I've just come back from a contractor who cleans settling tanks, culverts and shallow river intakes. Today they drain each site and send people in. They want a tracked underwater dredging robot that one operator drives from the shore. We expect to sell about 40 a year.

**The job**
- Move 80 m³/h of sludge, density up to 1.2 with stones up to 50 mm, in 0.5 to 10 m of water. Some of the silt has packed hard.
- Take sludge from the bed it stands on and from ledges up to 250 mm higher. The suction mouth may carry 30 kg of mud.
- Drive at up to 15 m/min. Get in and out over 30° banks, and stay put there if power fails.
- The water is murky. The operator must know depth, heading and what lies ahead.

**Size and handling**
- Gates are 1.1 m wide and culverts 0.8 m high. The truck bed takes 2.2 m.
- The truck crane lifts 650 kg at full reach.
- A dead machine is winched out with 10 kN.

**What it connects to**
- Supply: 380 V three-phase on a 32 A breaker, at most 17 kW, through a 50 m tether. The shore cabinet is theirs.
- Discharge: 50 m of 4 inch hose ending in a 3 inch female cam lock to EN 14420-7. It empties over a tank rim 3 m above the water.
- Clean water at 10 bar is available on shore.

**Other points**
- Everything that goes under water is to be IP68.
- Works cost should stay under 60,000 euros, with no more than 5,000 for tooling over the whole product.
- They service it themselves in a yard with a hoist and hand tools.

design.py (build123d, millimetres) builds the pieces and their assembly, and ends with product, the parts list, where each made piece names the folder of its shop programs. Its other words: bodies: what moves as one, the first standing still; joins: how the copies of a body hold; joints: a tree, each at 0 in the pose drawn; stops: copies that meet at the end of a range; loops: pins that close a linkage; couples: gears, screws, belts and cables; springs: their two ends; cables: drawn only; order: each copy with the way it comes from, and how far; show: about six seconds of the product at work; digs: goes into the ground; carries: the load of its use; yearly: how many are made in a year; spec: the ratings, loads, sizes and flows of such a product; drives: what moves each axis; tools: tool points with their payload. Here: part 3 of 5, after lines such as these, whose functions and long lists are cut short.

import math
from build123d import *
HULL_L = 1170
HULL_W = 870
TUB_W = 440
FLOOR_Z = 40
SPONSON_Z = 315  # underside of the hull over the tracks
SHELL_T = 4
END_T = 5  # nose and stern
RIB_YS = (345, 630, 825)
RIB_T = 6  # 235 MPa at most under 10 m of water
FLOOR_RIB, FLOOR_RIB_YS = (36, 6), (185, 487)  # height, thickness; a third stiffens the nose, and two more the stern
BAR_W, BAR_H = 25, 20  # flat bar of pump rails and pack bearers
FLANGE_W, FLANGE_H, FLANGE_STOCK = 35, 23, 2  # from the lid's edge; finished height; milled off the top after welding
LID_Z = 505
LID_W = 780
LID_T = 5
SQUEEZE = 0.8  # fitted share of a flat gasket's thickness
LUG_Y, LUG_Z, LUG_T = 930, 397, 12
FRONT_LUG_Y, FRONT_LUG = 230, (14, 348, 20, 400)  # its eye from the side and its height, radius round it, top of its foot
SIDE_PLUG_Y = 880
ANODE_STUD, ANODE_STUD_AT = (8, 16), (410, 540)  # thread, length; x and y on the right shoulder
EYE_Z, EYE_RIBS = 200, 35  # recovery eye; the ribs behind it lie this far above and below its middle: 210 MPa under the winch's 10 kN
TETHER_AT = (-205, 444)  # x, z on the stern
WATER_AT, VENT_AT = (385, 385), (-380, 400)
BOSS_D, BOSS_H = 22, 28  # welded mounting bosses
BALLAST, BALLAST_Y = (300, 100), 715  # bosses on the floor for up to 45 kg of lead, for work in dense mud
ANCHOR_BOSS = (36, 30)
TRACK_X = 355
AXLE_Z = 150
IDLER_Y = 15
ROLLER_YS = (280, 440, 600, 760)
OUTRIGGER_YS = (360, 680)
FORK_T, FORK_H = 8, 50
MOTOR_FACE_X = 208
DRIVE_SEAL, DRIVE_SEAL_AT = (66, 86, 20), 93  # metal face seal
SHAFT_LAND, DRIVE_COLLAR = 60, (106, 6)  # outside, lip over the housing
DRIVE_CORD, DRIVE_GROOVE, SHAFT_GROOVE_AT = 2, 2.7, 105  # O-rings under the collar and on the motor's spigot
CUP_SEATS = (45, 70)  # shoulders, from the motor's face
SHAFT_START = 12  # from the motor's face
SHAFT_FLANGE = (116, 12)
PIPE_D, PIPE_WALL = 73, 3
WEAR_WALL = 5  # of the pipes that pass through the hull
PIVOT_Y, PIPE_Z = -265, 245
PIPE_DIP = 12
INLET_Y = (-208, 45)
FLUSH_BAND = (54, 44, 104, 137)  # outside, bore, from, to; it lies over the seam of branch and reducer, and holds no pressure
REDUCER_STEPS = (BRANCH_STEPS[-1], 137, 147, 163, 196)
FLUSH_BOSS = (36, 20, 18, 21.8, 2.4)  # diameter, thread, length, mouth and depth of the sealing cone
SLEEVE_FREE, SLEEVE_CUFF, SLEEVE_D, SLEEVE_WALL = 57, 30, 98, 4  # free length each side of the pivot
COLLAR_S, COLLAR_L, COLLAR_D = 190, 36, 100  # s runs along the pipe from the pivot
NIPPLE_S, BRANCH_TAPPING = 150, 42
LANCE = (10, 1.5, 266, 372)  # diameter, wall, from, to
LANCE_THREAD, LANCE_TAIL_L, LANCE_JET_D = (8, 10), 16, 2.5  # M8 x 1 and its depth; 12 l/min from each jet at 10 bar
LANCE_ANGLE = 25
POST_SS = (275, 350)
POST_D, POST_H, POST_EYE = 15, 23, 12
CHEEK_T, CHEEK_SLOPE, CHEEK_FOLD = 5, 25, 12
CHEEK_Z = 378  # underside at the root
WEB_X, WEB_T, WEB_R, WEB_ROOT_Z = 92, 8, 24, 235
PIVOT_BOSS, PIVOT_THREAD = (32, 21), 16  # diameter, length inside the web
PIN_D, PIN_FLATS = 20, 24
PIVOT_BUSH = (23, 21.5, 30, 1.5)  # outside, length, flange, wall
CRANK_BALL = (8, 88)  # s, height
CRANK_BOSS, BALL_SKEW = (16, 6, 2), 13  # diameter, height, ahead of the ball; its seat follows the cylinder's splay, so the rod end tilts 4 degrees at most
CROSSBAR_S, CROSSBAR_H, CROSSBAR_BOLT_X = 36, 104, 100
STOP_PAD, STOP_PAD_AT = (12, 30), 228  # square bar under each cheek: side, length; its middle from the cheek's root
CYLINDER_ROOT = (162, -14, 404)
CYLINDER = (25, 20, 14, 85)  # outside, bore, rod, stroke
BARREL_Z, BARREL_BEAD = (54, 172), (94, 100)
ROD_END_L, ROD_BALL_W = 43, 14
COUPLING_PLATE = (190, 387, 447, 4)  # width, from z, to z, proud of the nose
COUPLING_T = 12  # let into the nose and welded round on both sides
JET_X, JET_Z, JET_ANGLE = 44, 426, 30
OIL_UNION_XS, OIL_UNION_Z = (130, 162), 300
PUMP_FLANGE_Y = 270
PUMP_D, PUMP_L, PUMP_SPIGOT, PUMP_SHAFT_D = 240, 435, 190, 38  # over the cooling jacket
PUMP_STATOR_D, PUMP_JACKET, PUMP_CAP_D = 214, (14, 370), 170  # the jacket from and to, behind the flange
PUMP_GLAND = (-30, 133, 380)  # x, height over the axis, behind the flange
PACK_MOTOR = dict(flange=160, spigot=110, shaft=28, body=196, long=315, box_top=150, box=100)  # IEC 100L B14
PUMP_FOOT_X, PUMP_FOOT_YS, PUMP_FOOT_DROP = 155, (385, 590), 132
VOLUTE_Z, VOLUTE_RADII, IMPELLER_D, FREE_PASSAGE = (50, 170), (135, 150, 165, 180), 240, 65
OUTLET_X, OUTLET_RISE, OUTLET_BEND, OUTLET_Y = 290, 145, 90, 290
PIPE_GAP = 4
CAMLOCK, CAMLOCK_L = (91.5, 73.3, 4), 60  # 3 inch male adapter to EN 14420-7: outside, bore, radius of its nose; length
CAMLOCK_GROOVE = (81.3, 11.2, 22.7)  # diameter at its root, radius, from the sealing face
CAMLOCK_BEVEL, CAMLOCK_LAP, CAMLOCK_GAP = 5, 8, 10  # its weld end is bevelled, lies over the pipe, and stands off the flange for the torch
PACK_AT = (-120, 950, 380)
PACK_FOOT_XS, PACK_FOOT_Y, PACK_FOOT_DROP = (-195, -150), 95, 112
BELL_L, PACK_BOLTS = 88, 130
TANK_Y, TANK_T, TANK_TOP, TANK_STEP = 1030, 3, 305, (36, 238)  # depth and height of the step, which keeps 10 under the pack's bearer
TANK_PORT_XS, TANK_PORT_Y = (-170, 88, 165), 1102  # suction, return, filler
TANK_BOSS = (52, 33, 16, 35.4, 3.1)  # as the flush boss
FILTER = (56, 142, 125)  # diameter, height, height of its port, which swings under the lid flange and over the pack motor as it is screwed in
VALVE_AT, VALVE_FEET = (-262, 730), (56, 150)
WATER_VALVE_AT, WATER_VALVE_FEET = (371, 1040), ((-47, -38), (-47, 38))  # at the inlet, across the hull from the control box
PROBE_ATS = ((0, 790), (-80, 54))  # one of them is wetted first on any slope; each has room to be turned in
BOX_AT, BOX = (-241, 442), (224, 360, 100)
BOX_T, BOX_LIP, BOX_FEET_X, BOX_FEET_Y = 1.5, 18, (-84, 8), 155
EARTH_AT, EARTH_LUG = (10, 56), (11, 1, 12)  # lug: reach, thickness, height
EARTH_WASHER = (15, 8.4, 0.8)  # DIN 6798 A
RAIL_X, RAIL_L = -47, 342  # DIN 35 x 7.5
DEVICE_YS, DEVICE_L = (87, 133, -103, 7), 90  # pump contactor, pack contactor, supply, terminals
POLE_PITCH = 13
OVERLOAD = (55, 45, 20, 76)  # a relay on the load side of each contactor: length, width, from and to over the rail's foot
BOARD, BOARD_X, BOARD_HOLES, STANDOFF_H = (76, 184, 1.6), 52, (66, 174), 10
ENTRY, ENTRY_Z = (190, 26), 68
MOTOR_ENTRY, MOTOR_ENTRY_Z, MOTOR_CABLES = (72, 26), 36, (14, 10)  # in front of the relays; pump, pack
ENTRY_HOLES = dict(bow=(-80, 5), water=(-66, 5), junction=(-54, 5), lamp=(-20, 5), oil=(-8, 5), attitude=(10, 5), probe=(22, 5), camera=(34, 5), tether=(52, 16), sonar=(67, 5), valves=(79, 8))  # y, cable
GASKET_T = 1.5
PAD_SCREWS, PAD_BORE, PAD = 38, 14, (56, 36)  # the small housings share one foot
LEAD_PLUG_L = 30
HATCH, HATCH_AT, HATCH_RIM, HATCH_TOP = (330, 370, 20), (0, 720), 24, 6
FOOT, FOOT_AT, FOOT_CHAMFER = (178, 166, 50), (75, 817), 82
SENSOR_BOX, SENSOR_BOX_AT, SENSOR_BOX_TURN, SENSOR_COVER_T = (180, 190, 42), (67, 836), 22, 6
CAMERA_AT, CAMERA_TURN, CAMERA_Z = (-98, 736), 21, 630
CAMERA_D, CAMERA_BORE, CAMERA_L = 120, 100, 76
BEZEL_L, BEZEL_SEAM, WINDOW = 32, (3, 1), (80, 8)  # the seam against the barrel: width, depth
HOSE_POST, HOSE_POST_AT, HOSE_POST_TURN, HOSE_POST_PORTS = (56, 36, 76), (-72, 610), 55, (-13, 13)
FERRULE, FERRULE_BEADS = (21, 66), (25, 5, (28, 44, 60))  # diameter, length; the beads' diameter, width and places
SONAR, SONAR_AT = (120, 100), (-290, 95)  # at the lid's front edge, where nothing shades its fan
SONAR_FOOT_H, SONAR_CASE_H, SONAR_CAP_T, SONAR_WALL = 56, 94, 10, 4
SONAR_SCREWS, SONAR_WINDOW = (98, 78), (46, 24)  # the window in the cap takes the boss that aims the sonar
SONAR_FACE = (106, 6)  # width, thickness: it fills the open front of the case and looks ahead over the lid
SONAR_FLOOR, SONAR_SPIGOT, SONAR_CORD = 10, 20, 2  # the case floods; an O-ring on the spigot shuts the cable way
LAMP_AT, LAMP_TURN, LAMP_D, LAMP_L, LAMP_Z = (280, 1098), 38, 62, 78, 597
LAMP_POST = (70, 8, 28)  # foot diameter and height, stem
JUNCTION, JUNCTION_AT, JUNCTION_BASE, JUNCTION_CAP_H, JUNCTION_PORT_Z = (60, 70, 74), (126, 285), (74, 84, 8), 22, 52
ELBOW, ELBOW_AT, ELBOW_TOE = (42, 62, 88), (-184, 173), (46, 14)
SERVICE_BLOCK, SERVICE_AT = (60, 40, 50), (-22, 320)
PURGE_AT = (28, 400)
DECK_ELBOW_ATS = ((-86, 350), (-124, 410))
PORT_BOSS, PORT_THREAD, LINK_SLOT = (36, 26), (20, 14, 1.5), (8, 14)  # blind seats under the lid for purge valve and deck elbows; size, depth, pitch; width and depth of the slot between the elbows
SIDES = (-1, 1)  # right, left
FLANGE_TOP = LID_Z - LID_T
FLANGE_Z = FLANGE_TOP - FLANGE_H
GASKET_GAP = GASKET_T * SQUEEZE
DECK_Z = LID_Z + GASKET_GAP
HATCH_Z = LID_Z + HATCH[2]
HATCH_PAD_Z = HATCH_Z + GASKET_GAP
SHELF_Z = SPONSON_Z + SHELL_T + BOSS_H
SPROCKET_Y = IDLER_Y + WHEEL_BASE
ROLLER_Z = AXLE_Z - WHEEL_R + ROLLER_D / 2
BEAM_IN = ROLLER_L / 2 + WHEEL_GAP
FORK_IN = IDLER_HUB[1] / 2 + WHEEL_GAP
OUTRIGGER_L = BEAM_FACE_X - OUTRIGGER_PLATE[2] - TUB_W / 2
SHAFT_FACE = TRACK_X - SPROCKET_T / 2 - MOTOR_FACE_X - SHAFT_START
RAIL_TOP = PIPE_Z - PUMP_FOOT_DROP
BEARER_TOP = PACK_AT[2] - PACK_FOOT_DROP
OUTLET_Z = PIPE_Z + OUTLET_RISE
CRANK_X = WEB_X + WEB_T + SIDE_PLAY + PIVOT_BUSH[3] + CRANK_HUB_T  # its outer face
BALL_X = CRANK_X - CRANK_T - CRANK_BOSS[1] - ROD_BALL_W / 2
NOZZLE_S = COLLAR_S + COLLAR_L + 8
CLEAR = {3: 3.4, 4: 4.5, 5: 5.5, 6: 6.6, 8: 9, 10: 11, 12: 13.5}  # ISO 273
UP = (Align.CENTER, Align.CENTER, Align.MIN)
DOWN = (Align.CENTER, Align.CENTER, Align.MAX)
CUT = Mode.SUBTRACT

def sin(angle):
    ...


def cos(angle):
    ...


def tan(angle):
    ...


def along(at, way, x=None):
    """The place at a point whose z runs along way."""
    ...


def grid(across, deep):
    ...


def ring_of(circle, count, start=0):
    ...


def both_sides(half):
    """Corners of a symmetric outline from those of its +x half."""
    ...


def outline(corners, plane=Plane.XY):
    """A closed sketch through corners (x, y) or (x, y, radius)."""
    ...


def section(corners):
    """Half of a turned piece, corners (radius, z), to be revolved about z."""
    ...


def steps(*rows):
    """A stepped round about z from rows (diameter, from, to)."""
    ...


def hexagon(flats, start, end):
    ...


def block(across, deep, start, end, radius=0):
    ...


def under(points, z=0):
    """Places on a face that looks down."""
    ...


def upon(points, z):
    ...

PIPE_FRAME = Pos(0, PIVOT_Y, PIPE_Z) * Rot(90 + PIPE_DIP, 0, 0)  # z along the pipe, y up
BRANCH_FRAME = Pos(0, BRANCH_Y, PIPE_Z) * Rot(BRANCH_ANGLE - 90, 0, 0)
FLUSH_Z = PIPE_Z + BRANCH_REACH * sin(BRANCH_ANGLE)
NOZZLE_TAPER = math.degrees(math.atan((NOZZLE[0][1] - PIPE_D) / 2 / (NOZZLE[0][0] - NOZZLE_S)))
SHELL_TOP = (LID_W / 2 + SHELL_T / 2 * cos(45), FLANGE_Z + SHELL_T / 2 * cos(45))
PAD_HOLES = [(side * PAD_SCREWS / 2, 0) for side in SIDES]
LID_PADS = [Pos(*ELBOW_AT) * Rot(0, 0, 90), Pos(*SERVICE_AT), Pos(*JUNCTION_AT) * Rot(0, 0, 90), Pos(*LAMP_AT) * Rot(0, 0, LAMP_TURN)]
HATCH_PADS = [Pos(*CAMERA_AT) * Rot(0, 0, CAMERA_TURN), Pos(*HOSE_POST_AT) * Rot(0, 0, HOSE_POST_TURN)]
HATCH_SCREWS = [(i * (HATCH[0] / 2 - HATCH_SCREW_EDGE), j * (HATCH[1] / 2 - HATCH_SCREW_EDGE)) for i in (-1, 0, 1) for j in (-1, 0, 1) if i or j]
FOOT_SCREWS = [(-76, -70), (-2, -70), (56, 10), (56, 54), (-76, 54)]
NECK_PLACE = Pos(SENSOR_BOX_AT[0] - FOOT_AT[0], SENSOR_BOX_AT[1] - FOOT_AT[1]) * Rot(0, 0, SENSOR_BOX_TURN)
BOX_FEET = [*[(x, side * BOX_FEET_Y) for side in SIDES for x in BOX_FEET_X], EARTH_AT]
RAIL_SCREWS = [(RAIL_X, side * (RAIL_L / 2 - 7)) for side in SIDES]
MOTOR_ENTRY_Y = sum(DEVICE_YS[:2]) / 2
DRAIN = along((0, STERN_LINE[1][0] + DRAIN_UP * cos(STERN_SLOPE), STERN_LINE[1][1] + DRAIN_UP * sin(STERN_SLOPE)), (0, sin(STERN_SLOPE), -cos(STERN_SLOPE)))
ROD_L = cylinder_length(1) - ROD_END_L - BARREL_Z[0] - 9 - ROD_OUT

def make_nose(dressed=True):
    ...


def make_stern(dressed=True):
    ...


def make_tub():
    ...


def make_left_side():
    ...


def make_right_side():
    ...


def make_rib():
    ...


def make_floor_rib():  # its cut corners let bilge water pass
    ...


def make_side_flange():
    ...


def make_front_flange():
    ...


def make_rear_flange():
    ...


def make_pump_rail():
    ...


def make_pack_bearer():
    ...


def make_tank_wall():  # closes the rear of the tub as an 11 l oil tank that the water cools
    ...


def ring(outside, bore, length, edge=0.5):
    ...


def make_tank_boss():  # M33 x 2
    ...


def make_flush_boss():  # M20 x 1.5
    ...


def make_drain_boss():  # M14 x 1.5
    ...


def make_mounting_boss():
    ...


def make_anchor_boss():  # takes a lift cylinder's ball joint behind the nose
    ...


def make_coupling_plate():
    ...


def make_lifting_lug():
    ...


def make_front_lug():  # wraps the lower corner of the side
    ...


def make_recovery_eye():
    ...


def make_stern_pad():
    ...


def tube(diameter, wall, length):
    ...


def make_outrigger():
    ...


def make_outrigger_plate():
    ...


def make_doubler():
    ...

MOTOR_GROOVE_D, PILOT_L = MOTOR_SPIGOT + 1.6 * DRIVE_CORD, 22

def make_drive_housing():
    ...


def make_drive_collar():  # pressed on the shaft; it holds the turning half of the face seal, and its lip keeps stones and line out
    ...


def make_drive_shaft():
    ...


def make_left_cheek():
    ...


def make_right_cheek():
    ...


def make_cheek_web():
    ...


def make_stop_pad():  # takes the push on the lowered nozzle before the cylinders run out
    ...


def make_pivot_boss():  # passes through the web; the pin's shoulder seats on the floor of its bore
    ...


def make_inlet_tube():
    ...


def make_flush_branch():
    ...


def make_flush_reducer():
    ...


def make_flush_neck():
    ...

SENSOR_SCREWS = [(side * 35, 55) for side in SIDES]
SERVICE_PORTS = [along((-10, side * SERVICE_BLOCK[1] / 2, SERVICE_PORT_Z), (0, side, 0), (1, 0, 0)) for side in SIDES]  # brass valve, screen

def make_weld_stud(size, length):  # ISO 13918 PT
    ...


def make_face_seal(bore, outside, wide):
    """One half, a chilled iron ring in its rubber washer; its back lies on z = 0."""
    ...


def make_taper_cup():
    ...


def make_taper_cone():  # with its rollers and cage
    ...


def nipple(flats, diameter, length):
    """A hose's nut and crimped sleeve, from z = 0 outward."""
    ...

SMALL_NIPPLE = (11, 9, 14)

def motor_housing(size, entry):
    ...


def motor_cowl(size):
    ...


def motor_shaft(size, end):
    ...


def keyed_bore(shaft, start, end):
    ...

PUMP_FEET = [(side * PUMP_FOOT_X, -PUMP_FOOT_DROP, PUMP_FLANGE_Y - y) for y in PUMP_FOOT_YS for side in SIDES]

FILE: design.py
PUMP_CABLE = along((*PUMP_GLAND[:2], 26 - PUMP_GLAND[2]), (0, 0, 1))


def make_pump_motor():
    with BuildPart() as motor:
        add(steps((PUMP_SPIGOT, 0, 3.5), (PUMP_D, -PUMP_JACKET[0], 0), (PUMP_STATOR_D, -PUMP_JACKET[1], 0), (PUMP_D, -PUMP_GLAND[2], -PUMP_JACKET[1]), (PUMP_CAP_D, -PUMP_L, -PUMP_JACKET[1])))
        with Locations((PUMP_GLAND[0], PUMP_GLAND[1] - 30)):
            add(block(64, 104, -PUMP_L, -PUMP_GLAND[2], 12))  # terminal hood
        with Locations(PUMP_CABLE):
            add(steps((24, -26, 0)))  # cable gland
        add(steps((PUMP_SHAFT_D + 0.2, -PUMP_JACKET[1], 4), (115, 79 - PUMP_JACKET[1], -79)), mode=CUT)
        for x, y, z in PUMP_FEET:
            way = math.copysign(1, x)
            extrude(outline([(way * 60, y + 50), (way * 60, y), (x + way * 16, y), (x + way * 16, y + 16), (x - way * 30, y + 16), (way * 80, y + 72)], Plane.XY.offset(z)), amount=20, both=True)
        with Locations(*[along(at, (0, 1, 0)) for at in PUMP_FEET]):
            Cylinder(6, 16, align=UP, mode=CUT)
    return motor.part


def make_pump_cowl():  # the cooling jacket, which the feet pass through
    with BuildPart() as jacket:
        add(steps((PUMP_D, -PUMP_JACKET[1], -PUMP_JACKET[0])))
        Hole(PUMP_D / 2 - 1.5)
        add(make_pump_motor(), mode=CUT)
    return jacket.part


def make_pump_shaft():
    end = VOLUTE_Z[0] + 42
    with BuildPart() as rotor:
        add(steps((PUMP_SHAFT_D, 1 - PUMP_JACKET[1], end), (114, 80 - PUMP_JACKET[1], -80)))
        with Locations((0, PUMP_SHAFT_D / 2, end - 19)):
            Box(8, 6, 30)  # key
    return rotor.part


def make_pump_lantern():  # with the seal chamber, through whose front wall the coolant gives its heat to the slurry
    flange, spigot, shaft = PUMP_D / 2, PUMP_SPIGOT / 2, PUMP_SHAFT_D / 2 + 0.3
    with BuildPart() as lantern:
        revolve(section([(spigot, 0), (flange, 0), (flange, 12), (70, 12, 8), (70, VOLUTE_Z[0] - 10, 8), (105, VOLUTE_Z[0] - 10), (105, VOLUTE_Z[0]), (shaft, VOLUTE_Z[0]), (shaft, VOLUTE_Z[0] - 6), (60, VOLUTE_Z[0] - 6),
                         (60, 14), (shaft, 14), (shaft, 4), (spigot, 4)]), Axis.Z)
        with PolarLocations(flange - 12, 4, 45):
            add(hexagon(18, 12, 19.5))
    return lantern.part


def make_pump_seal():
    with BuildPart() as seal:
        add(steps((58, 14, 24), (50, 24, VOLUTE_Z[0] - 16), (58, VOLUTE_Z[0] - 16, VOLUTE_Z[0] - 6)))
        Hole(PUMP_SHAFT_D / 2 + 0.05)
    return seal.part


def spiral(wall, z):
    right, bottom, left, top = [r + wall for r in VOLUTE_RADII]
    start = right - 7
    turns = [(start, 45), (right, 0), ((right + bottom) / 2, -45), (bottom, -90), ((bottom + left) / 2, -135), (left, 180), ((left + top) / 2, 135), (top, 90)]
    points = [(r * cos(a), r * sin(a)) for r, a in turns]
    with BuildSketch(Plane.XY.offset(z)) as sketch:
        with BuildLine():
            Spline(*points)
            Polyline(points[-1], (points[0][0], top), points[0])
        make_face()
    return sketch.sketch


def outlet(diameter, past):
    middle, straight = sum(VOLUTE_Z) / 2, OUTLET_X - OUTLET_BEND
    with BuildPart() as pipe:
        with BuildLine() as path:
            FilletPolyline((straight - 120, OUTLET_RISE, middle), (OUTLET_X, OUTLET_RISE, middle), (OUTLET_X, OUTLET_RISE, PUMP_FLANGE_Y - OUTLET_Y - past), radius=OUTLET_BEND)
        with BuildSketch(Plane((straight - 120, OUTLET_RISE, middle), z_dir=(1, 0, 0))):
            Circle(diameter / 2)
        sweep(path=path.wire())
    return pipe.part


def make_pump_volute():
    back, front = VOLUTE_Z
    with BuildPart() as volute:
        extrude(spiral(9, back), amount=front - back)
        add(outlet(PIPE_D + 10, -36))
        with Locations((OUTLET_X, OUTLET_RISE, PUMP_FLANGE_Y - OUTLET_Y)):
            add(steps((PIPE_D, 0, 36)))
        extrude(spiral(0, back + 9), amount=front - back - 18, mode=CUT)
        add(outlet(PIPE_D - 2 * WEAR_WALL, 1), mode=CUT)
        add(steps((IMPELLER_D + 4, front - 10, front), (70, back, back + 10)), mode=CUT)
    return volute.part


def make_pump_cover():
    front, end, bore = VOLUTE_Z[1], PUMP_FLANGE_Y - INLET_Y[1] - PIPE_GAP, PIPE_D / 2 - WEAR_WALL
    with BuildPart() as cover:
        revolve(section([(bore + 8, front - 9), (IMPELLER_D / 2 + 2, front - 9), (IMPELLER_D / 2 + 2, front), (142, front), (142, front + 8), (PIPE_D / 2, front + 8, 4), (PIPE_D / 2, end), (bore, end), (bore, front - 9, 7)]), Axis.Z)
        with PolarLocations(132, 8, 22.5):
            add(hexagon(13, front + 8, front + 13))
    return cover.part


def make_impeller():  # set back in the casing, so that stones pass in front of it
    back, front = VOLUTE_Z[0] + 10, VOLUTE_Z[1] - 9 - FREE_PASSAGE
    with BuildPart() as impeller:
        add(steps((IMPELLER_D, back, back + 9), (62, VOLUTE_Z[0] + 1, front)))
        with BuildSketch(Plane.XY.offset(back + 9)):
            with PolarLocations(IMPELLER_D / 4 + 13, 8):
                Rectangle(IMPELLER_D / 2 - 28, 10)
        extrude(amount=front - back - 9)
        add(keyed_bore(PUMP_SHAFT_D, VOLUTE_Z[0], VOLUTE_Z[0] + 42), mode=CUT)
    return impeller.part


def band(bore, thickness, length, lock):
    """A clamp about z with its screw housing on +y."""
    with BuildPart() as clamp:
        Cylinder(bore / 2 + thickness, length)
        with Locations(along((0, bore / 2 + thickness + lock / 4, 0), (1, 0, 0))):
            Cylinder(lock / 2, 3 * lock)
        Hole(bore / 2)
    return clamp.part


def make_pipe_coupling():
    return band(PIPE_D, 8, 64, 14)


def make_sleeve_clamp():
    return band(PIPE_D + 2 * SLEEVE_WALL, 1, 16, 9)


def make_flush_band():
    outside, bore, start, end = FLUSH_BAND
    return band(bore, (outside - bore) / 2, end - start, 9)


def make_sleeve():
    radius, cuff, folds = SLEEVE_FREE / tan(PIPE_DIP / 2), PIPE_D / 2 + SLEEVE_WALL, 4

    def station(share):
        return Plane(Pos(0, SLEEVE_FREE, -radius) * Rot(PIPE_DIP * share, 0, 0) * Pos(0, 0, radius) * Rot(90, 0, 0))

    def skin(wall):
        rows = [((fold + share) / folds, size) for fold in range(folds) for share, size in ((0, cuff), (0.35, SLEEVE_D / 2), (0.65, SLEEVE_D / 2))]
        with BuildPart() as body:
            for share, size in [*rows, (1, cuff)]:
                with BuildSketch(station(share)):
                    Circle(size - wall)
            loft(ruled=True)
        return body.part

    with BuildPart() as sleeve:
        add(skin(0))
        add(skin(SLEEVE_WALL), mode=CUT)
        with Locations(along((0, SLEEVE_FREE, 0), (0, 1, 0))):
            add(make_sleeve_cuff())
    return sleeve.part


def make_sleeve_cuff():
    return tube(PIPE_D + 2 * SLEEVE_WALL, SLEEVE_WALL, SLEEVE_CUFF)


def make_camlock():  # 3 inch male adapter to EN 14420-7, weld end; it takes the reducing coupler of a 4 inch hose
    (outside, bore, nose), (root, radius, back) = CAMLOCK, CAMLOCK_GROOVE
    with BuildPart() as adapter:
        revolve(section([(bore / 2, 0), (outside / 2 - CAMLOCK_BEVEL, 0), (outside / 2, CAMLOCK_BEVEL), (outside / 2, CAMLOCK_L, nose), (bore / 2, CAMLOCK_L)]), Axis.Z)
        with Locations((0, 0, CAMLOCK_L - back)):
            Torus(root / 2 + radius, radius, mode=CUT)
    return adapter.part


def make_pivot_bush():
    outside, long, flange, wall = PIVOT_BUSH
    with BuildPart() as bush:
        add(steps((outside, wall - long, 0), (flange, 0, wall)))
        Hole(PIN_D / 2)
    return bush.part


def make_ball_socket():
    with BuildPart() as socket:
        revolve(section([(0, -34), (6, -34), (6, -14), (15, -14), (15, -8), (13.5, -7), (13.5, 4), (12, 6), (6 * tan(62), 6), (0, 0)]), Axis.Z)  # M12
        Sphere(9.03, mode=CUT)
    return socket.part


def make_ball_pin():
    with BuildPart() as pin:
        Sphere(9)
        add(steps((10, 0, 18), (12, 22, 38)))  # M12
        add(hexagon(15, 17, 22))
    return pin.part


CYLINDER_PORTS = [along((0, -CYLINDER[0] / 2 + 1, z), (0, -1, 0)) for z in (BARREL_Z[0] + 10, BARREL_Z[0] + 24)]  # cap side, rod side
CYLINDER_PORT_L = 9


def make_cylinder_barrel():  # both ports lie at the tail; a pipe under the barrel leads on to the rod side
    outside, bore, rod, stroke = CYLINDER
    start, end = BARREL_Z
    bead = [(outside / 2, BARREL_BEAD[0]), (outside / 2 + 1, BARREL_BEAD[0] + 1), (outside / 2 + 1, BARREL_BEAD[1] - 1), (outside / 2, BARREL_BEAD[1])]
    with BuildPart() as barrel:
        revolve(section([(6, 22), (8.5, 22), (8.5, start - 3), (outside / 2, start), *bead, (outside / 2, end - 26), (outside / 2 + 1.5, end - 25), (outside / 2 + 1.5, end - 17), (outside / 2, end - 16), (outside / 2, end - 12),
                         (outside / 2 + 1, end - 12), (outside / 2 + 1, end - 3), (rod / 2 + 3, end), (rod / 2 + 0.05, end), (rod / 2 + 0.05, start + stroke + 19), (bore / 2, start + stroke + 19), (bore / 2, start + 9),
                         (0, start + 9), (0, 42), (6, 42)]), Axis.Z)
        with Locations(*CYLINDER_PORTS, along((0, 1 - outside / 2, start + stroke + 16), (0, -1, 0))):
            add(steps((9, 0, CYLINDER_PORT_L)))
        with Locations((0, -outside / 2 - 4.5, 0)):
            add(steps((5, CYLINDER_PORTS[1].position.Z, start + stroke + 16)))
    return barrel.part


def make_cylinder_rod():
    """Its shoulder is the origin; the piston lies towards -z."""
    with BuildPart() as rod:
        add(steps((CYLINDER[1] - 0.1, -ROD_L, 10 - ROD_L), (CYLINDER[2], -ROD_L, 0), (10, 0, 16)))  # M10
    return rod.part


def make_rod_end():  # ISO 12240-4, series K
    with BuildPart() as eye:
        with Locations(Rot(0, 90, 0)):
            Cylinder(14, 10.5)
        add(steps((15, -ROD_END_L, -21), (12, -21, -14), (8, -15, -8)))
        add(hexagon(17, -ROD_END_L, 6.5 - ROD_END_L))
        add(steps((10, -ROD_END_L, 20 - ROD_END_L)), mode=CUT)  # M10
        Sphere(9.55, mode=CUT)
    return eye.part


def make_rod_ball():
    with BuildPart() as ball:
        Sphere(9.52)
        Box(20, 20, ROD_BALL_W, mode=Mode.INTERSECT)
        Hole(5)
    return ball.part


STROKE_PORT = along((19, 9, 42), (0.2, 1, -0.25))

def make_stroke_sensor():  # its bar lies low beside the barrel and reads the piston's magnet over the whole stroke
    reach = CYLINDER[0] / 2
    with BuildPart() as sensor:
        add(steps((22, 34, 50)))
        with Locations((18, 1, 0)):
            add(block(18, 18, 33, 51, 3))
        with Locations(Rot(0, 0, -35) * Pos(reach + 6, 0, 0)):
            add(block(8, 10, 36, BARREL_Z[0] + CYLINDER[3] + 22, 2))
            with Locations((-4, 0, 0)):
                add(block(4, 8, BARREL_BEAD[0] - 16, BARREL_BEAD[0] - 1))  # rest
        add(steps((17, 33, 51)), mode=CUT)
    return sensor.part


JET_AXIS = Pos(0, 0, 13) * Rot(JET_ANGLE, 0, 0)
JET_L = 198


def make_jet_coupling():  # cam lock on a bulkhead elbow
    with BuildPart() as lever:
        extrude(outline([(16, 53), (23, 53), (23, 86), (20, 104), (17.5, 104), (20, 86), (20, 64), (16, 64)], Plane.XZ), amount=4.5, both=True)
    with BuildPart() as coupling:
        add(steps((20, -20, 0), (13, -36, -20), (30, 0, 3), (24, 3, 13)))  # M20 x 1.5
        with Locations(JET_AXIS):
            Sphere(12.5)
            add(steps((26, 0, 47), (35, 47, 66), (38, 66, 74), (29, 74, 82), (32, 82, 134), (26, 134, 142)))
            with Locations((0, 0, 58), (0, 0, 80)):
                with Locations(Rot(0, 90, 0)):
                    Cylinder(3.5, 42)  # cam pins
            with PolarLocations(0, 2):
                add(lever.part)
            add(steps((9, 0, 142)), mode=CUT)
        add(steps((9, -36, 13)), mode=CUT)
    return coupling.part


def make_jet_hose_end():
    with BuildPart() as end:
        add(steps((18, 142, JET_L)))
        add(steps((9, 142, JET_L)), mode=CUT)
    return end.part


def make_hose_tail(thread, flats, length, tail, reach):
    with BuildPart() as fitting:
        add(steps((thread, -length, 0)))
        add(nipple(flats, tail, reach))
        Hole(tail / 4)
    return fitting.part


def make_hose_ferrule():
    bead, wide, places = FERRULE_BEADS
    with BuildPart() as ferrule:
        add(make_hose_tail(14, 19, 9, *FERRULE))
        with Locations(*[(0, 0, z) for z in places]):
            add(ring(bead, FERRULE[0] - 4, wide, 1))
    return ferrule.part


def make_lance_jet():
    with BuildPart() as jet:
        add(steps((LANCE_THREAD[0], -7, 0)))  # M8 x 1
        add(hexagon(10, 0, 6))
        Hole(LANCE_JET_D / 2)
    return jet.part


def make_capped_fitting(thread, flats, length, cap, reach):
    with BuildPart() as fitting:
        add(steps((thread, -length, 0)))
        add(nipple(flats, cap, reach))
    return fitting.part


def make_bulkhead_union(thread, flats, length, tail, reach):
    with BuildPart() as union:
        add(make_hose_tail(thread, flats, length, tail, reach))
        add(steps((0.75 * thread, -length - 10, -length)))
        Hole(tail / 4)
    return union.part


def make_elbow_fitting(thread, flats, length, high, reach):
    """Its tail points along -y."""
    with BuildPart() as elbow:
        add(steps((thread, -length, 0), (0.9 * flats, 0, high + 0.45 * flats)))
        add(hexagon(flats, 0, 5))
        with Locations(along((0, 0, high), (0, -1, 0))):
            add(steps((0.78 * flats, 0, reach)))
    return elbow.part


def make_saddle_elbow():
    with BuildPart() as saddle:
        add(band(PIPE_D, 1, 16, 9), rotation=(0, 0, 180))
        with Locations(along((0, PIPE_D / 2, 0), (0, 1, 0), (-1, 0, 0))):
            add(make_elbow_fitting(12, 13, 2, 12, 22))
        Hole(PIPE_D / 2)
    return saddle.part


def make_tether_connector():
    with BuildPart() as connector:
        add(steps((32, -22, 0), (48, 0, 8), (38, 8, 30), (42, 30, 44)))  # M32 x 1.5
        add(steps((32, 26, 44)), mode=CUT)
        with Locations(*ring_of(20, 9)):
            add(steps((3.5, 26, 40)))
    return connector.part


def make_pack_motor():
    with BuildPart() as motor:
        add(motor_housing(PACK_MOTOR, 1))
        with Locations(*ring_of(PACK_BOLTS, 4, 45)):
            Cylinder(4, 16, align=DOWN, mode=CUT)  # M8
    return motor.part


def make_pack_cowl():
    return motor_cowl(PACK_MOTOR)


def make_pack_shaft():
    return motor_shaft(PACK_MOTOR, 60)


GEAR_PUMP_BOLTS = grid(54, 96)
PACK_FEET = [(-PACK_FOOT_DROP, side * PACK_FOOT_Y, PACK_AT[0] - x) for side in SIDES for x in PACK_FOOT_XS]


def make_bell_housing():  # x is up
    with BuildPart() as bell:
        add(steps((PACK_MOTOR["flange"], 0, 12), (104, 12, BELL_L)))
        add(block(76, 114, BELL_L - 16, BELL_L, 8))
        with Locations((6 - PACK_FOOT_DROP, 0, 0)):
            add(block(12, 2 * PACK_FOOT_Y + 30, 16, BELL_L))
        extrude(outline([(10 - PACK_FOOT_DROP, -50), (-60, -24), (-40, -24), (-40, 24), (-60, 24), (10 - PACK_FOOT_DROP, 50)], Plane.XY.offset(16)), amount=BELL_L - 34)
        add(steps((PACK_MOTOR["spigot"], 0, 4), (90, 4, BELL_L - 18), (62, 4, BELL_L)), mode=CUT)
        with Locations(*ring_of(PACK_BOLTS, 4, 45)):
            Cylinder(CLEAR[8] / 2, 12, align=UP, mode=CUT)
        with Locations(*upon(GEAR_PUMP_BOLTS, BELL_L)):
            Cylinder(4, 16, align=DOWN, mode=CUT)  # M8
        with Locations(*[along(at, (1, 0, 0)) for at in PACK_FEET]):
            Cylinder(CLEAR[10] / 2, 12, align=UP, mode=CUT)
    return bell.part


def make_shaft_coupling():
    with BuildPart() as coupling:
        add(steps((55, 24, 52), (50, 52, 60), (55, 60, BELL_L - 3)))
        add(keyed_bore(PACK_MOTOR["shaft"], 24, 60), mode=CUT)
        add(keyed_bore(18, 62, BELL_L), mode=CUT)
    return coupling.part


GEAR_PUMP_PORTS = [along((0, side * 38, BELL_L + 54), (0, side, 0)) for side in SIDES]  # pressure, suction


def make_gear_pump():
    with BuildPart() as pump:
        add(block(76, 114, BELL_L, BELL_L + 13, 8))
        add(block(76, 76, BELL_L + 13, BELL_L + 88, 16))
        add(steps((62, BELL_L - 2, BELL_L)))
        for port in GEAR_PUMP_PORTS:
            with Locations(port):
                add(nipple(27, 24, 24))
        with Locations(*upon(GEAR_PUMP_BOLTS, BELL_L)):
            Cylinder(CLEAR[8] / 2, 13, align=UP, mode=CUT)
        add(steps((18.1, BELL_L - 2, BELL_L + 75), (36.2, BELL_L + 39.8, BELL_L + 60.2)), mode=CUT)
    return pump.part


def make_gear_pump_shaft():
    with BuildPart() as shaft:
        add(steps((18, 63, BELL_L + 74), (36, BELL_L + 40, BELL_L + 60)))
        with Locations((0, 9, 74)):
            Box(8, 6, 18)  # key
    return shaft.part


STRAINER_PORT = along((-10, 0, PACK_AT[2] - TANK_TOP - TANK_BOSS[2]), (-1, 0, 0))


def make_strainer():
    with BuildPart() as strainer:
        add(steps((TANK_BOSS[1], -14, 0), (20, -115, -14), (30, -205, -115), (28, 8, STRAINER_PORT.position.Z + 14)))
        add(hexagon(41, 0, 8))
        with Locations(STRAINER_PORT):
            add(steps((24, 0, 14)))
    return strainer.part


FILTER_PORT = along((3 - FILTER[0] / 2, 0, FILTER[2]), (-1, 0, 0))


def make_return_filter():  # its element comes out through the cap
    body, high, _ = FILTER
    with BuildPart() as oil_filter:
        add(steps((TANK_BOSS[1], -14, 0), (16, -170, -14), (body, 8, high)))
        add(hexagon(41, 0, 8))  # lock nut
        add(hexagon(24, high, high + 8))
        with Locations(FILTER_PORT):
            add(nipple(24, 20, 20))
    return oil_filter.part


def make_filler():  # breather with a level and temperature probe
    with BuildPart() as filler:
        add(steps((TANK_BOSS[1], -14, 0), (10, -120, -14), (46, 8, 40), (16, 40, 52)))
        add(hexagon(41, 0, 8))
    return filler.part


TRAVEL_PORTS = [along((48, y, z), (1, 0, 0)) for y in (16, -16) for z in (22, 49)]  # right A B, left A B
LIFT_PORTS = [along((48, y, z), (1, 0, 0)) for y in (-42, -56) for z in (50, 37)]  # right cap side and rod side, left cap side and rod side
BRAKE_PORTS = [along((48, y, z), (1, 0, 0)) for y, z in ((41, 49), (41, 22), (55, 22), (55, 49))]  # right brake and drain, left brake and drain
SUPPLY_PORTS = [along((x, 64, PACK_AT[2] - SHELF_Z), (0, 1, 0)) for x in (0, -68)]  # P, T


def make_valve_bank():  # inlet with bypass compensator, relief valve and pressure sensor; three proportional sections with load-holding valves, and brake shuttles for the tracks
    with BuildPart() as bank:
        add(block(90, VALVE_FEET[1] + 20, 0, 8, 6))
        with Locations(*[(0, y, 0) for y in (-48, -16, 16)]):
            add(block(96, 31, 8, 64, 2))
            with Locations((-24, 0, 0), (20, 0, 0)):
                add(steps((28, 64, 96), (16, 96, 100)))  # coils
        with Locations((-18, 48, 0)):
            add(block(132, 32, 8, 64, 2))
        with Locations((-40, 48, 0)):
            add(hexagon(22, 64, 90))  # relief valve
        with Locations((-68, 48, 0)):
            add(hexagon(24, 64, 80))  # bypass compensator
        with Locations((30, 48, 0)):
            add(steps((26, 64, 84)))  # plug of the loom
        for ports, size in ((TRAVEL_PORTS, (19, 16, 22)), (LIFT_PORTS + BRAKE_PORTS, SMALL_NIPPLE), (SUPPLY_PORTS, (24, 20, 22))):
            with Locations(*ports):
                add(nipple(*size))
        with Locations(*grid(*VALVE_FEET)):
            Cylinder(CLEAR[8] / 2, 8, align=UP, mode=CUT)
    return bank.part


WATER_PORTS = [along((x, -50, 25), (0, -1, 0)) for x in (20, 0, -20)]  # left jet, flush, right jet
WATER_INLET = along((WATER_AT[0] - WATER_VALVE_AT[0], 50, WATER_AT[1] - SHELF_Z), (0, 1, 0))


def make_water_valve():
    with BuildPart() as valve:
        with Locations((WATER_VALVE_FEET[0][0] + 18, 0, 0)):
            add(block(58, 2 * WATER_VALVE_FEET[1][1] + 22, 0, 8, 6))
        add(block(68, 100, 8, 60, 2))
        with GridLocations(0, 48, 1, 2):
            add(steps((36, 60, 92)))  # coils for the jets and for the flush
        with Locations(*WATER_PORTS):
            add(nipple(17, 15, 22))
        with Locations(WATER_INLET):
            add(nipple(22, 20, 22))
        with Locations(*WATER_VALVE_FEET):
            Cylinder(CLEAR[8] / 2, 8, align=UP, mode=CUT)
    return valve.part


def make_leak_probe():
    with BuildPart() as probe:
        add(steps((8, -10, 0), (20, 6, 28)))
        add(hexagon(17, 0, 6))
        with Locations((0, -17, 0)):
            add(block(22, 8, 3 - BOSS_H, 14, 2))  # electrodes, just off the floor
        with Locations((0, -8, 0)):
            add(block(12, 16, 7, 14))
    return probe.part


def make_din_rail():
    with BuildPart() as rail:
        extrude(outline(both_sides([(13.5, 0), (13.5, 6.5), (17.5, 6.5), (17.5, 7.5), (12.5, 7.5), (12.5, 1)]), Plane.XZ), amount=RAIL_L / 2, both=True)
        with Locations(*[(0, y) for _, y in RAIL_SCREWS]):
            Hole(CLEAR[4] / 2)
    return rail.part


def rail_device(wide, high, face):
    """Stands on a 35 mm rail, hooked under its lips."""
    with BuildPart() as device:
        add(block(DEVICE_L, wide, 5, high, 2))
        add(block(44, wide - 4, high, face, 2))
        extrude(outline(both_sides([(15.5, 0), (15.5, 6.5), (17.5, 6.5), (17.5, 7.5)]), Plane.XZ), amount=wide, both=True, mode=CUT)
        with GridLocations(DEVICE_L - 18, POLE_PITCH, 2, round(wide / 14)):
            with Locations((0, 0, high)):
                Cylinder(3, 4, align=DOWN, mode=CUT)  # terminal screws
    return device.part


def relay_pins(x):
    """The three pins that reach from a relay's face at x into the contactor's load terminals."""
    with BuildPart() as pins:
        with Locations(*[along((x, k * POLE_PITCH, 62), (-1, 0, 0)) for k in (-1, 0, 1)]):
            Cylinder(2, 12, align=UP)
    return pins.part


def make_contactor():
    with BuildPart() as contactor:
        add(rail_device(45, 76, 89))
        add(relay_pins(DEVICE_L / 2), mode=CUT)
    return contactor.part


def make_overload_relay():  # its pins are clamped in the contactor's terminals; the clip that takes its weight is left out
    long, wide, low, high = OVERLOAD
    with BuildPart() as relay:
        add(block(long, wide, low, high, 2))
        add(relay_pins(-long / 2))
        add(block(long - 28, wide - 4, high, high + 8, 2))
        with Locations((0, -9)):
            add(steps((14, high + 8, high + 10)))  # current dial
        with Locations((long / 2 - 8, 0, high)):
            with GridLocations(0, POLE_PITCH, 1, 3):
                Cylinder(3, 4, align=DOWN, mode=CUT)  # terminal screws
    return relay.part


def make_power_supply():
    return rail_device(105, 44, 58)


def make_terminal_block():  # five terminals of 8 and four fuse holders of 17.5
    return rail_device(110, 76, 80)


def entry_plate(size, holes):
    with BuildPart() as plate:
        add(block(*size, -BOX_T, 0, 4))
        add(block(size[0] + 8, size[1] + 8, 0, 3, 6))
        add(block(size[0] + 1.2, size[1] + 1.2, -BOX_T - 1.5, -BOX_T, 4))
        for y, cable in holes:
            with Locations((y, 0)):
                Hole(cable / 2 + 0.2)
    return plate.part


def make_entry_plate():
    return entry_plate(ENTRY, ENTRY_HOLES.values())


def make_motor_entry_plate():
    return entry_plate(MOTOR_ENTRY, [(y - MOTOR_ENTRY_Y, cable) for y, cable in zip(DEVICE_YS, MOTOR_CABLES)])


def make_cable_bush(hole):
    with BuildPart() as bush:
        add(steps((hole, 0, LID_T), (hole + 2.5, -1, 0)))
        Hole(hole / 2 - 0.8)
    return bush.part


def make_lead_connector():
    with BuildPart() as connector:
        add(steps((PAD_BORE, 0, LID_T), (12, -6, -3), (15, -18, -6), (11, -LEAD_PLUG_L, -18)))
        add(hexagon(17, -3, 0))
    return connector.part


def make_earth_washer():
    outside, bore, thick = EARTH_WASHER
    with BuildPart() as washer:
        with BuildSketch():
            Circle(outside / 2)
            Circle(bore / 2, mode=CUT)
            with PolarLocations(outside / 2, 14):
                Rectangle(3.6, 0.6, mode=CUT)
        extrude(amount=thick)
    return washer.part


def make_earth_lug():
    reach, thick, high = EARTH_LUG
    with BuildPart() as lug:
        with BuildSketch():
            Circle(8)
            with Locations((-reach / 2, 0)):
                SlotCenterToCenter(reach, 5)
            Circle(4.2, mode=CUT)
        extrude(amount=thick)
        with Locations((-reach, 0)):
            Cylinder(2.5, high, align=UP)
    return lug.part


def make_standoff():
    with BuildPart() as standoff:
        add(hexagon(5.5, 0, STANDOFF_H))
        add(steps((3, -6, 0)))
        add(steps((3, STANDOFF_H - 6, STANDOFF_H)), mode=CUT)
    return standoff.part


def make_window():
    return steps((WINDOW[0], 0, WINDOW[1]))


def make_o_ring(bore, cord):
    """Squeezed by a fifth between its groove and the bore."""
    with BuildPart() as o_ring:
        Torus(bore / 2 - 0.4 * cord, cord / 2)
    return o_ring.part


def make_camera():
    with BuildPart() as camera:
        add(block(80, 44, 0, 3, 6))
        add(block(50, 50, 3, 56, 4))
        add(steps((44, 56, 78), (36, 78, 84)))
        with Locations(*[(side * 34, 0) for side in SIDES]):
            Hole(CLEAR[4] / 2)
    return camera.part


def make_attitude_sensor():
    with BuildPart() as sensor:
        add(block(82, 36, 0, 3, 4))
        add(block(54, 44, 3, 24, 4))
        with Locations(*[(x, 0) for x, _ in SENSOR_SCREWS]):
            Hole(CLEAR[4] / 2)
    return sensor.part


SONAR_H = SONAR_FOOT_H + SONAR_CASE_H + 2 * GASKET_GAP  # to the underside of the cap
SONAR_BODY = (SONAR[0] - 43, SONAR[1] - 25)


def make_sonar():
    with BuildPart() as sonar:
        add(block(*SONAR_BODY, SONAR_FLOOR, SONAR_H, 10))
        add(steps((SONAR_SPIGOT - 0.1, 0, 3), (SONAR_SPIGOT - 1.6 * SONAR_CORD, 3, 5.8), (SONAR_SPIGOT - 0.1, 5.8, SONAR_FLOOR)))
        Cylinder(5, SONAR_FLOOR, align=UP, mode=CUT)  # room for its lead
        with Locations((0, -14)):
            add(block(SONAR_WINDOW[0] - 0.4, SONAR_WINDOW[1] - 0.4, SONAR_H, SONAR_H + SONAR_CAP_T - 1, 5))
    return sonar.part


def make_sonar_face():  # the array, moulded in urethane; it sounds along -y
    (wide, thick), front = SONAR_FACE, -SONAR[1] / 2
    with BuildPart() as face:
        extrude(outline(both_sides([(wide / 2, front, 1), (wide / 2, front + thick), (SONAR_BODY[0] / 2, front + thick), (SONAR_BODY[0] / 2 - 10, -SONAR_BODY[1] / 2)]), Plane.XY.offset(SONAR_FOOT_H + GASKET_GAP + 0.5)), amount=SONAR_CASE_H - 1)
    return face.part


def make_lamp():  # shines along -x
    rim, half = LAMP_D / 2, LAMP_L / 2
    with BuildPart() as lamp:
        revolve(outline([(3 - half, 0), (3 - half, rim - 6), (-half, rim - 5), (-half, rim + 1, 2), (16 - half, rim + 1), (16 - half, rim - 2), (half - 18, rim - 2), (half - 18, rim), (half - 6, rim, 3), (half, rim - 10, 3), (half, 0)]), Axis.X)
        with BuildSketch(Plane.YZ.offset(20 - half)):
            with PolarLocations(rim - 2, 12):
                Rectangle(4, 3)
        extrude(amount=LAMP_L - 42)  # ribs
        add(steps((LAMP_POST[2], -rim - 4, 0)))
        add(steps((12, -rim - 4, 14 - rim)), mode=CUT)  # M12
        with Locations((half - 11, -8, 0)):
            add(steps((11, -rim - 4, 0)))  # cable gland
    return lamp.part


DEPTH_PORT = along((0, 28, 15), (0, 1, 0))


def make_depth_sensor():
    with BuildPart() as sensor:
        add(steps((20, -11, 0), (40, 0, 5), (62, 5, 11), (54, 11, 20), (62, 20, 25)))  # M20 x 1.5
        with Locations(DEPTH_PORT):
            add(steps((17, -4, 16)))
    return sensor.part


def make_gland():
    with BuildPart() as gland:
        add(steps((20, -9, 0), (20, 5, 26)))  # M20 x 1.5
        add(hexagon(24, 0, 6))
        add(hexagon(22, 10, 20))
        Hole(6.2)
    return gland.part


BRASS_PORTS = [along((-4, 14, 18), (-0.3, 0.72, -0.62)), along((-14, 0, 24), (-0.45, -0.2, 0.87))]


def make_brass_valve():
    with BuildPart() as valve:
        add(steps((14, -9, 0)))  # M14 x 1.5
        add(block(36, 34, 0, 36, 4))
        with Locations(*BRASS_PORTS):
            add(steps((14, 0, 20)))
        with Locations((-5, -3)):
            add(hexagon(10, 30, 36), mode=CUT)  # the spindle's socket
        with Locations(*[along((-18, y, 7), (-1, 0, 0)) for y in (-9, 5)]):
            add(hexagon(8, 0, 6))  # cap nuts
    return valve.part


def make_purge_valve():
    with BuildPart() as valve:
        add(make_elbow_fitting(20, 34, 16, 28, 34))
    return valve.part


def make_purge_knob():
    with BuildPart() as knob:
        add(steps((10, 43.3, 50), (26, 50, 58)))
    return knob.part


def make_port_plug(size, length, collar):
    with BuildPart() as plug:
        add(steps((size, -length, 0), (collar, 0, 3)))
        add(hexagon(5 if size == 10 else 6, -2, 3), mode=CUT)
    return plug.part


CLIP_LOOP, CLIP_T = (28, 8), 0.6  # from its bolt, up


def make_cable_clip():
    with BuildPart() as clip:
        with Locations((9, 0, 0)):
            Box(40, 20, CLIP_T, align=UP)
        with Locations(along((CLIP_LOOP[0], 0, CLIP_LOOP[1]), (0, 1, 0))):
            Cylinder(CLIP_LOOP[1] - 0.2, 20)
            Cylinder(6.2, 20, mode=CUT)
        Hole(CLEAR[10] / 2)
    return clip.part


# Where the copies stand; of a pair, the right one (-x) comes first

def outward(side, x, y, z):
    """A place at x from the middle whose z points out to that side and whose y is up."""
    return along((side * x, y, z), (side, 0, 0), (0, side, 0))


def forward(x, y, z):
    """A place whose z points to the front and whose y is up."""
    return Pos(x, y, z) * Rot(90, 0, 0)


def rearward(x, y, z):
    return along((x, y, z), (0, 1, 0), (-1, 0, 0))


def at(places, *offsets):
    """Each place, moved by each offset: a height, a point or a place."""
    moves = [Pos(0, 0, o) if isinstance(o, (int, float)) else Pos(*o) if isinstance(o, tuple) else o for o in offsets]
    return [place * move for place in places for move in moves]


def ends(places, reach):
    """Two places for each, reach along its z each way and facing out."""
    return at(places, reach, Rot(180, 0, 0) * Pos(0, 0, reach))


FLIP = Rot(180, 0, 0)
DRIVES = [along((side * MOTOR_FACE_X, SPROCKET_Y, AXLE_Z), (side, 0, 0), (0, 1, 0)) for side in SIDES]
SHAFTS = at(DRIVES, SHAFT_START)
OUTRIGGERS = [outward(side, TUB_W / 2, y, AXLE_Z) for side in SIDES for y in OUTRIGGER_YS]
ROLLERS = [outward(side, TRACK_X, y, ROLLER_Z) for side in SIDES for y in ROLLER_YS]
IDLERS = [outward(side, TRACK_X, IDLER_Y, AXLE_Z) for side in SIDES]
WHEEL_FACES = [*ends(ROLLERS, BEAM_IN), *ends(IDLERS, FORK_IN)]  # where each axle ends
TENSIONERS = [rearward(side * TRACK_X, IDLER_Y, AXLE_Z) for side in SIDES]
FORK_ARMS = [along((side * TRACK_X + x, IDLER_Y, AXLE_Z), (1, 0, 0), (0, 1, 0)) for side in SIDES for x in (-FORK_IN - FORK_T, FORK_IN)]
BOX_PLACE = Pos(*BOX_AT, SHELF_Z)
EARTH = BOX_PLACE * Pos(*EARTH_AT, BOX_T) * Rot(0, 0, 90)
VALVE_PLACE = Pos(*VALVE_AT, SHELF_Z)
WATER_PLACE = Pos(*WATER_VALVE_AT, SHELF_Z)
VALVE_SEATS = [*at([VALVE_PLACE], *grid(*VALVE_FEET)), *at([WATER_PLACE], *WATER_VALVE_FEET)]
PROBES = upon(PROBE_ATS, FLOOR_Z + SHELL_T + BOSS_H)
BALLAST_SEATS = at([Pos(0, BALLAST_Y, FLOOR_Z + SHELL_T + BOSS_H)], *grid(*BALLAST))
TANK_PORTS = [Pos(x, TANK_PORT_Y, TANK_TOP + TANK_BOSS[2]) for x in TANK_PORT_XS]
PUMP = forward(0, PUMP_FLANGE_Y, PIPE_Z)
PACK = along(PACK_AT, (-1, 0, 0), (0, 0, 1))
STERN_PORT = rearward(OUTLET_X, HULL_L, OUTLET_Z)
CRANKS = [PIPE_FRAME * along((side * CRANK_X, 0, 0), (-side, 0, 0), (0, 0, side)) for side in SIDES]
CROSSBAR_PLACE = PIPE_FRAME * along((0, CROSSBAR_H, CROSSBAR_S), (0, 1, 0), (1, 0, 0))
ROD_BALLS = [PIPE_FRAME * along((side * BALL_X, CRANK_BALL[1], CRANK_BALL[0]), (-side * cos(BALL_SKEW), 0, -sin(BALL_SKEW)), (0, 1, 0)) for side in SIDES]
SOCKETS = [forward(side * CYLINDER_ROOT[0], *CYLINDER_ROOT[1:]) for side in SIDES]
CYLINDER_WAYS = [(ball.position - socket.position).normalized() for ball, socket in zip(ROD_BALLS, SOCKETS)]
CYLINDERS = [along(socket.position, way, Vector(0, 0, 1).cross(way)) for socket, way in zip(SOCKETS, CYLINDER_WAYS)]
CHEEK_PLACE = Pos(0, 0, CHEEK_Z) * Rot(CHEEK_SLOPE, 0, 0)
LANCES = [PIPE_FRAME * Rot(0, 0, 90 - side * (90 - LANCE_ANGLE)) * Pos(PIPE_D / 2, 0, NOZZLE_S) * Rot(0, NOZZLE_TAPER, 0) for side in SIDES]
POSTS = at(LANCES, *[Pos(0, 0, s - NOZZLE_S) * Rot(0, 90, 0) for s in POST_SS])
LANCE_TAILS = at(LANCES, Pos(POST_EYE, 0, LANCE[2] - NOZZLE_S) * FLIP)
LANCE_JETS = at(LANCES, (POST_EYE, 0, LANCE[3] - NOZZLE_S))
COLLAR_SCREWS = [PIPE_FRAME * along((x, y, COLLAR_S + COLLAR_L / 2), (x, y, 0)) for x, y in ring_of(PIPE_D + 32, 4, 45)]
PIPE_NIPPLE = PIPE_FRAME * along((0, PIPE_D / 2, NIPPLE_S), (0, 1, 0), (-1, 0, 0))
JETS = [forward(side * JET_X, -COUPLING_PLATE[3], JET_Z) for side in SIDES]
OIL_UNIONS = [forward(side * x, 0, OIL_UNION_Z) for side in SIDES for x in OIL_UNION_XS]
COUPLING_BACK = COUPLING_T - COUPLING_PLATE[3]
FLUSH_TAIL = rearward(0, COUPLING_BACK + FLUSH_BOSS[2], FLUSH_Z)
WATER_UNION = rearward(WATER_AT[0], HULL_L, WATER_AT[1])
VENT = rearward(VENT_AT[0], HULL_L, VENT_AT[1])
TETHER = rearward(TETHER_AT[0], HULL_L, TETHER_AT[1])
ANODE = along((-ANODE_STUD_AT[0], ANODE_STUD_AT[1], sum(SHELL_TOP) - ANODE_STUD_AT[0]), (-1, 0, 1))
SIDE_PLUGS = [outward(side, HULL_W / 2, SIDE_PLUG_Y, LUG_Z) * Rot(0, 0, 180) for side in SIDES]
DECK_ELBOWS = [Pos(x, y, LID_Z) for x, y in DECK_ELBOW_ATS]
PURGE = Pos(*PURGE_AT, LID_Z)
LINK_PLACE = along((DECK_ELBOWS[0].position + DECK_ELBOWS[1].position) / 2 - (0, 0, LID_T + PORT_BOSS[1]), (0, 0, 1), DECK_ELBOWS[1].position - DECK_ELBOWS[0].position)
DEVICES = at([BOX_PLACE], *[(RAIL_X, y, BOX_T) for y in DEVICE_YS])
RELAYS = at(DEVICES[:2], ((DEVICE_L + OVERLOAD[0]) / 2, 0))
BOARD_Z = SHELF_Z + BOX_T + STANDOFF_H + BOARD[2]  # its top
HATCH_PLACE = Pos(*HATCH_AT, LID_Z)
FOOT_PLACE = Pos(*FOOT_AT, HATCH_Z)
SENSOR_PLACE = FOOT_PLACE * Pos(0, 0, FOOT[2] + GASKET_GAP) * NECK_PLACE
CAMERA = Pos(*CAMERA_AT, CAMERA_Z) * Rot(0, 0, CAMERA_TURN) * along((0, 0, 0), (-1, 0, 0), (0, -1, 0))  # z looks out, y is up
BEZEL, CAMERA_BACK = ends([CAMERA], CAMERA_L / 2)
HOSE_POST_PLACE = Pos(0, 0, HATCH_PAD_Z) * HATCH_PADS[1]
POST_PORTS = [HOSE_POST_PLACE * along((x, -HOSE_POST[1] / 2, HOSE_POST[2] - 16), (0, -1, 0)) for x in HOSE_POST_PORTS]
SONAR_PLACE = Pos(*SONAR_AT, DECK_Z)
LAMP = Pos(0, 0, LAMP_Z) * LID_PADS[3]
JUNCTION_PLACE = Pos(*JUNCTION_AT, DECK_Z)
JUNCTION_PORTS = [JUNCTION_PLACE * along((side * JUNCTION[0] / 2, 0, JUNCTION_PORT_Z), (side, 0, 0), (0, 0, -side)) for side in SIDES]
ELBOW_PLACE = Pos(*ELBOW_AT, DECK_Z)
BRASS_VALVE, SCREEN = at([Pos(*SERVICE_AT, DECK_Z)], *SERVICE_PORTS)
GASKET_SINK = -GASKET_T * (1 + SQUEEZE) / 2  # a squeezed gasket lies evenly in its gap, under the face above it
LID_SCREWS = [*at(at([Pos(0, 0, FLANGE_TOP)], *LID_PADS), *under(PAD_HOLES)), *at([Pos(*HATCH_AT, FLANGE_TOP)], *under(HATCH_SCREWS)), *at([Pos(*SONAR_AT, FLANGE_TOP)], *under(grid(*SONAR_SCREWS)))]
HATCH_UNDER = HATCH_Z - HATCH_TOP
HATCH_INNER_SCREWS = [*at(at([Pos(0, 0, HATCH_UNDER)], *HATCH_PADS), *under(PAD_HOLES)), *at([Pos(*FOOT_AT, HATCH_UNDER)], *under(FOOT_SCREWS))]
LEAD_CONNECTORS = [*upon((JUNCTION_AT, SONAR_AT), FLANGE_TOP), *upon((CAMERA_AT, SENSOR_BOX_AT), HATCH_UNDER)]


def copies(piece, places):
    return [place * piece for place in places]


if __name__ == "__main__":
    assembly = Compound(children=[
        Pos(0, 0, FLOOR_Z) * make_tub(),  # Tub-1
        Location() * make_right_side(),  # Right side-1
        Location() * make_left_side(),  # Left side-1
        forward(0, END_T, 0) * make_nose(),  # Nose-1
        forward(0, HULL_L, 0) * make_stern(),  # Stern-1
        *copies(make_rib(), [forward(0, y + RIB_T / 2, 0) for y in RIB_YS]),  # Rib
        *copies(make_floor_rib(), [*[forward(0, y + FLOOR_RIB[1] / 2, FLOOR_Z + SHELL_T) for y in FLOOR_RIB_YS], Pos(0, END_T, SPONSON_Z),
                                   *[Pos(0, HULL_L - END_T, EYE_Z + side * EYE_RIBS - FLOOR_RIB[1] / 2) * Rot(0, 0, 180) for side in SIDES]]),  # Floor rib
        *copies(make_side_flange(), [Pos(side * (LID_W - FLANGE_W) / 2, HULL_L / 2, FLANGE_Z) * Rot(0, 0, side * 90) for side in SIDES]),  # Side flange
        Pos(0, (END_T + FLANGE_W) / 2, FLANGE_Z) * make_front_flange(),  # Front flange-1
        Pos(0, HULL_L - (END_T + FLANGE_W) / 2, FLANGE_Z) * Rot(0, 0, 180) * make_rear_flange(),  # Rear flange-1
        *copies(make_pump_rail(), [Pos(side * PUMP_FOOT_X, (RIB_YS[0] + RIB_YS[1]) / 2, RAIL_TOP - BAR_H) * Rot(0, 0, 90) for side in SIDES]),  # Pump rail
        *copies(make_pack_bearer(), [Pos(0, PACK_AT[1] + side * PACK_FOOT_Y, BEARER_TOP - BAR_H) for side in SIDES]),  # Pack bearer
        Pos(0, TANK_Y, TANK_TOP) * make_tank_wall(),  # Tank wall-1
        *copies(make_tank_boss(), at(TANK_PORTS, -TANK_BOSS[2])),  # Tank boss
        DRAIN * make_drain_boss(),  # Drain boss-1
        *copies(make_mounting_boss(), at([*at([BOX_PLACE], *BOX_FEET), *VALVE_SEATS, *PROBES, *BALLAST_SEATS], -BOSS_H)),  # Mounting boss
        *copies(make_anchor_boss(), at(SOCKETS, CYLINDER_ROOT[1] - END_T - ANCHOR_BOSS[1])),  # Anchor boss
        rearward(0, COUPLING_BACK, FLUSH_Z) * make_flush_boss(),  # Flush boss-1
        forward(0, COUPLING_BACK, 0) * make_coupling_plate(),  # Coupling plate-1
        *copies(make_lifting_lug(), [along((side * HULL_W / 2, LUG_Y + side * LUG_T / 2, LUG_Z), (0, -side, 0), (side, 0, 0)) for side in SIDES]),  # Lifting lug
        *copies(make_front_lug(), [along((side * HULL_W / 2, FRONT_LUG_Y + side * LUG_T / 2, FRONT_LUG[1]), (0, -side, 0), (side, 0, 0)) for side in SIDES]),  # Front lug
        along((-LUG_T / 2, HULL_L, EYE_Z), (1, 0, 0), (0, 1, 0)) * make_recovery_eye(),  # Recovery eye-1
        ANODE * make_weld_stud(*ANODE_STUD),  # Anode stud-1
        STERN_PORT * make_stern_pad(),  # Stern pad-1
        *copies(make_outrigger(), OUTRIGGERS),  # Outrigger
        *copies(make_outrigger_plate(), at(OUTRIGGERS, OUTRIGGER_L)),  # Outrigger plate
        *copies(make_drive_housing(), DRIVES),  # Drive housing
        *copies(make_doubler(), at(DRIVES, TUB_W / 2 - MOTOR_FACE_X)),  # Doubler

        CHEEK_PLACE * make_right_cheek(),  # Right cheek-1
        CHEEK_PLACE * make_left_cheek(),  # Left cheek-1
        *copies(make_cheek_web(), [along((side * (WEB_X + WEB_T / 2) - WEB_T / 2, PIVOT_Y, PIPE_Z), (1, 0, 0), (0, 1, 0)) for side in SIDES]),  # Cheek web
        *copies(make_stop_pad(), at([CHEEK_PLACE], *[(side * (WEB_X + WEB_T + STOP_PAD[0] / 2), -STOP_PAD_AT) for side in SIDES])),  # Stop pad
        *copies(make_pivot_boss(), [outward(side, WEB_X - PIVOT_BOSS[1], PIVOT_Y, PIPE_Z) for side in SIDES]),  # Pivot boss
        forward(0, INLET_Y[1], PIPE_Z) * make_inlet_tube(),  # Inlet tube-1
        BRANCH_FRAME * make_flush_branch(),  # Flush branch-1
        BRANCH_FRAME * Pos(0, 0, REDUCER_STEPS[0]) * make_flush_reducer(),  # Flush reducer-1
        BRANCH_FRAME * Pos(0, 0, REDUCER_STEPS[-1] - 8) * make_flush_neck(),  # Flush neck-1
        BRANCH_FRAME * Pos(0, 0, sum(FLUSH_BAND[2:]) / 2) * make_flush_band(),  # Flush band-1
        *copies(make_taper_cup(), at(DRIVES, CUP_SEATS[1], Pos(0, 0, CUP_SEATS[0]) * FLIP)),  # Taper cup
        *copies(make_taper_cone(), at(DRIVES, CUP_SEATS[1], Pos(0, 0, CUP_SEATS[0]) * FLIP)),  # Taper cone
        *copies(make_face_seal(*DRIVE_SEAL), at(DRIVES, DRIVE_SEAL_AT)),  # Drive seal
        *copies(make_face_seal(*DRIVE_SEAL), at(DRIVES, Pos(0, 0, DRIVE_SEAL_AT + DRIVE_SEAL[2]) * FLIP)),  # Drive seal runner
        *copies(make_drive_collar(), at(SHAFTS, Pos(0, 0, SHAFT_FACE - SHAFT_FLANGE[1]) * FLIP)),  # Drive collar
        *copies(make_o_ring(SHAFT_LAND, DRIVE_CORD), at(SHAFTS, SHAFT_GROOVE_AT + DRIVE_GROOVE / 2)),  # Shaft ring
        *copies(make_o_ring(MOTOR_GROOVE_D, DRIVE_CORD), at(DRIVES, DRIVE_GROOVE / 2)),  # Pilot ring
        *copies(make_drive_shaft(), SHAFTS),  # Drive shaft
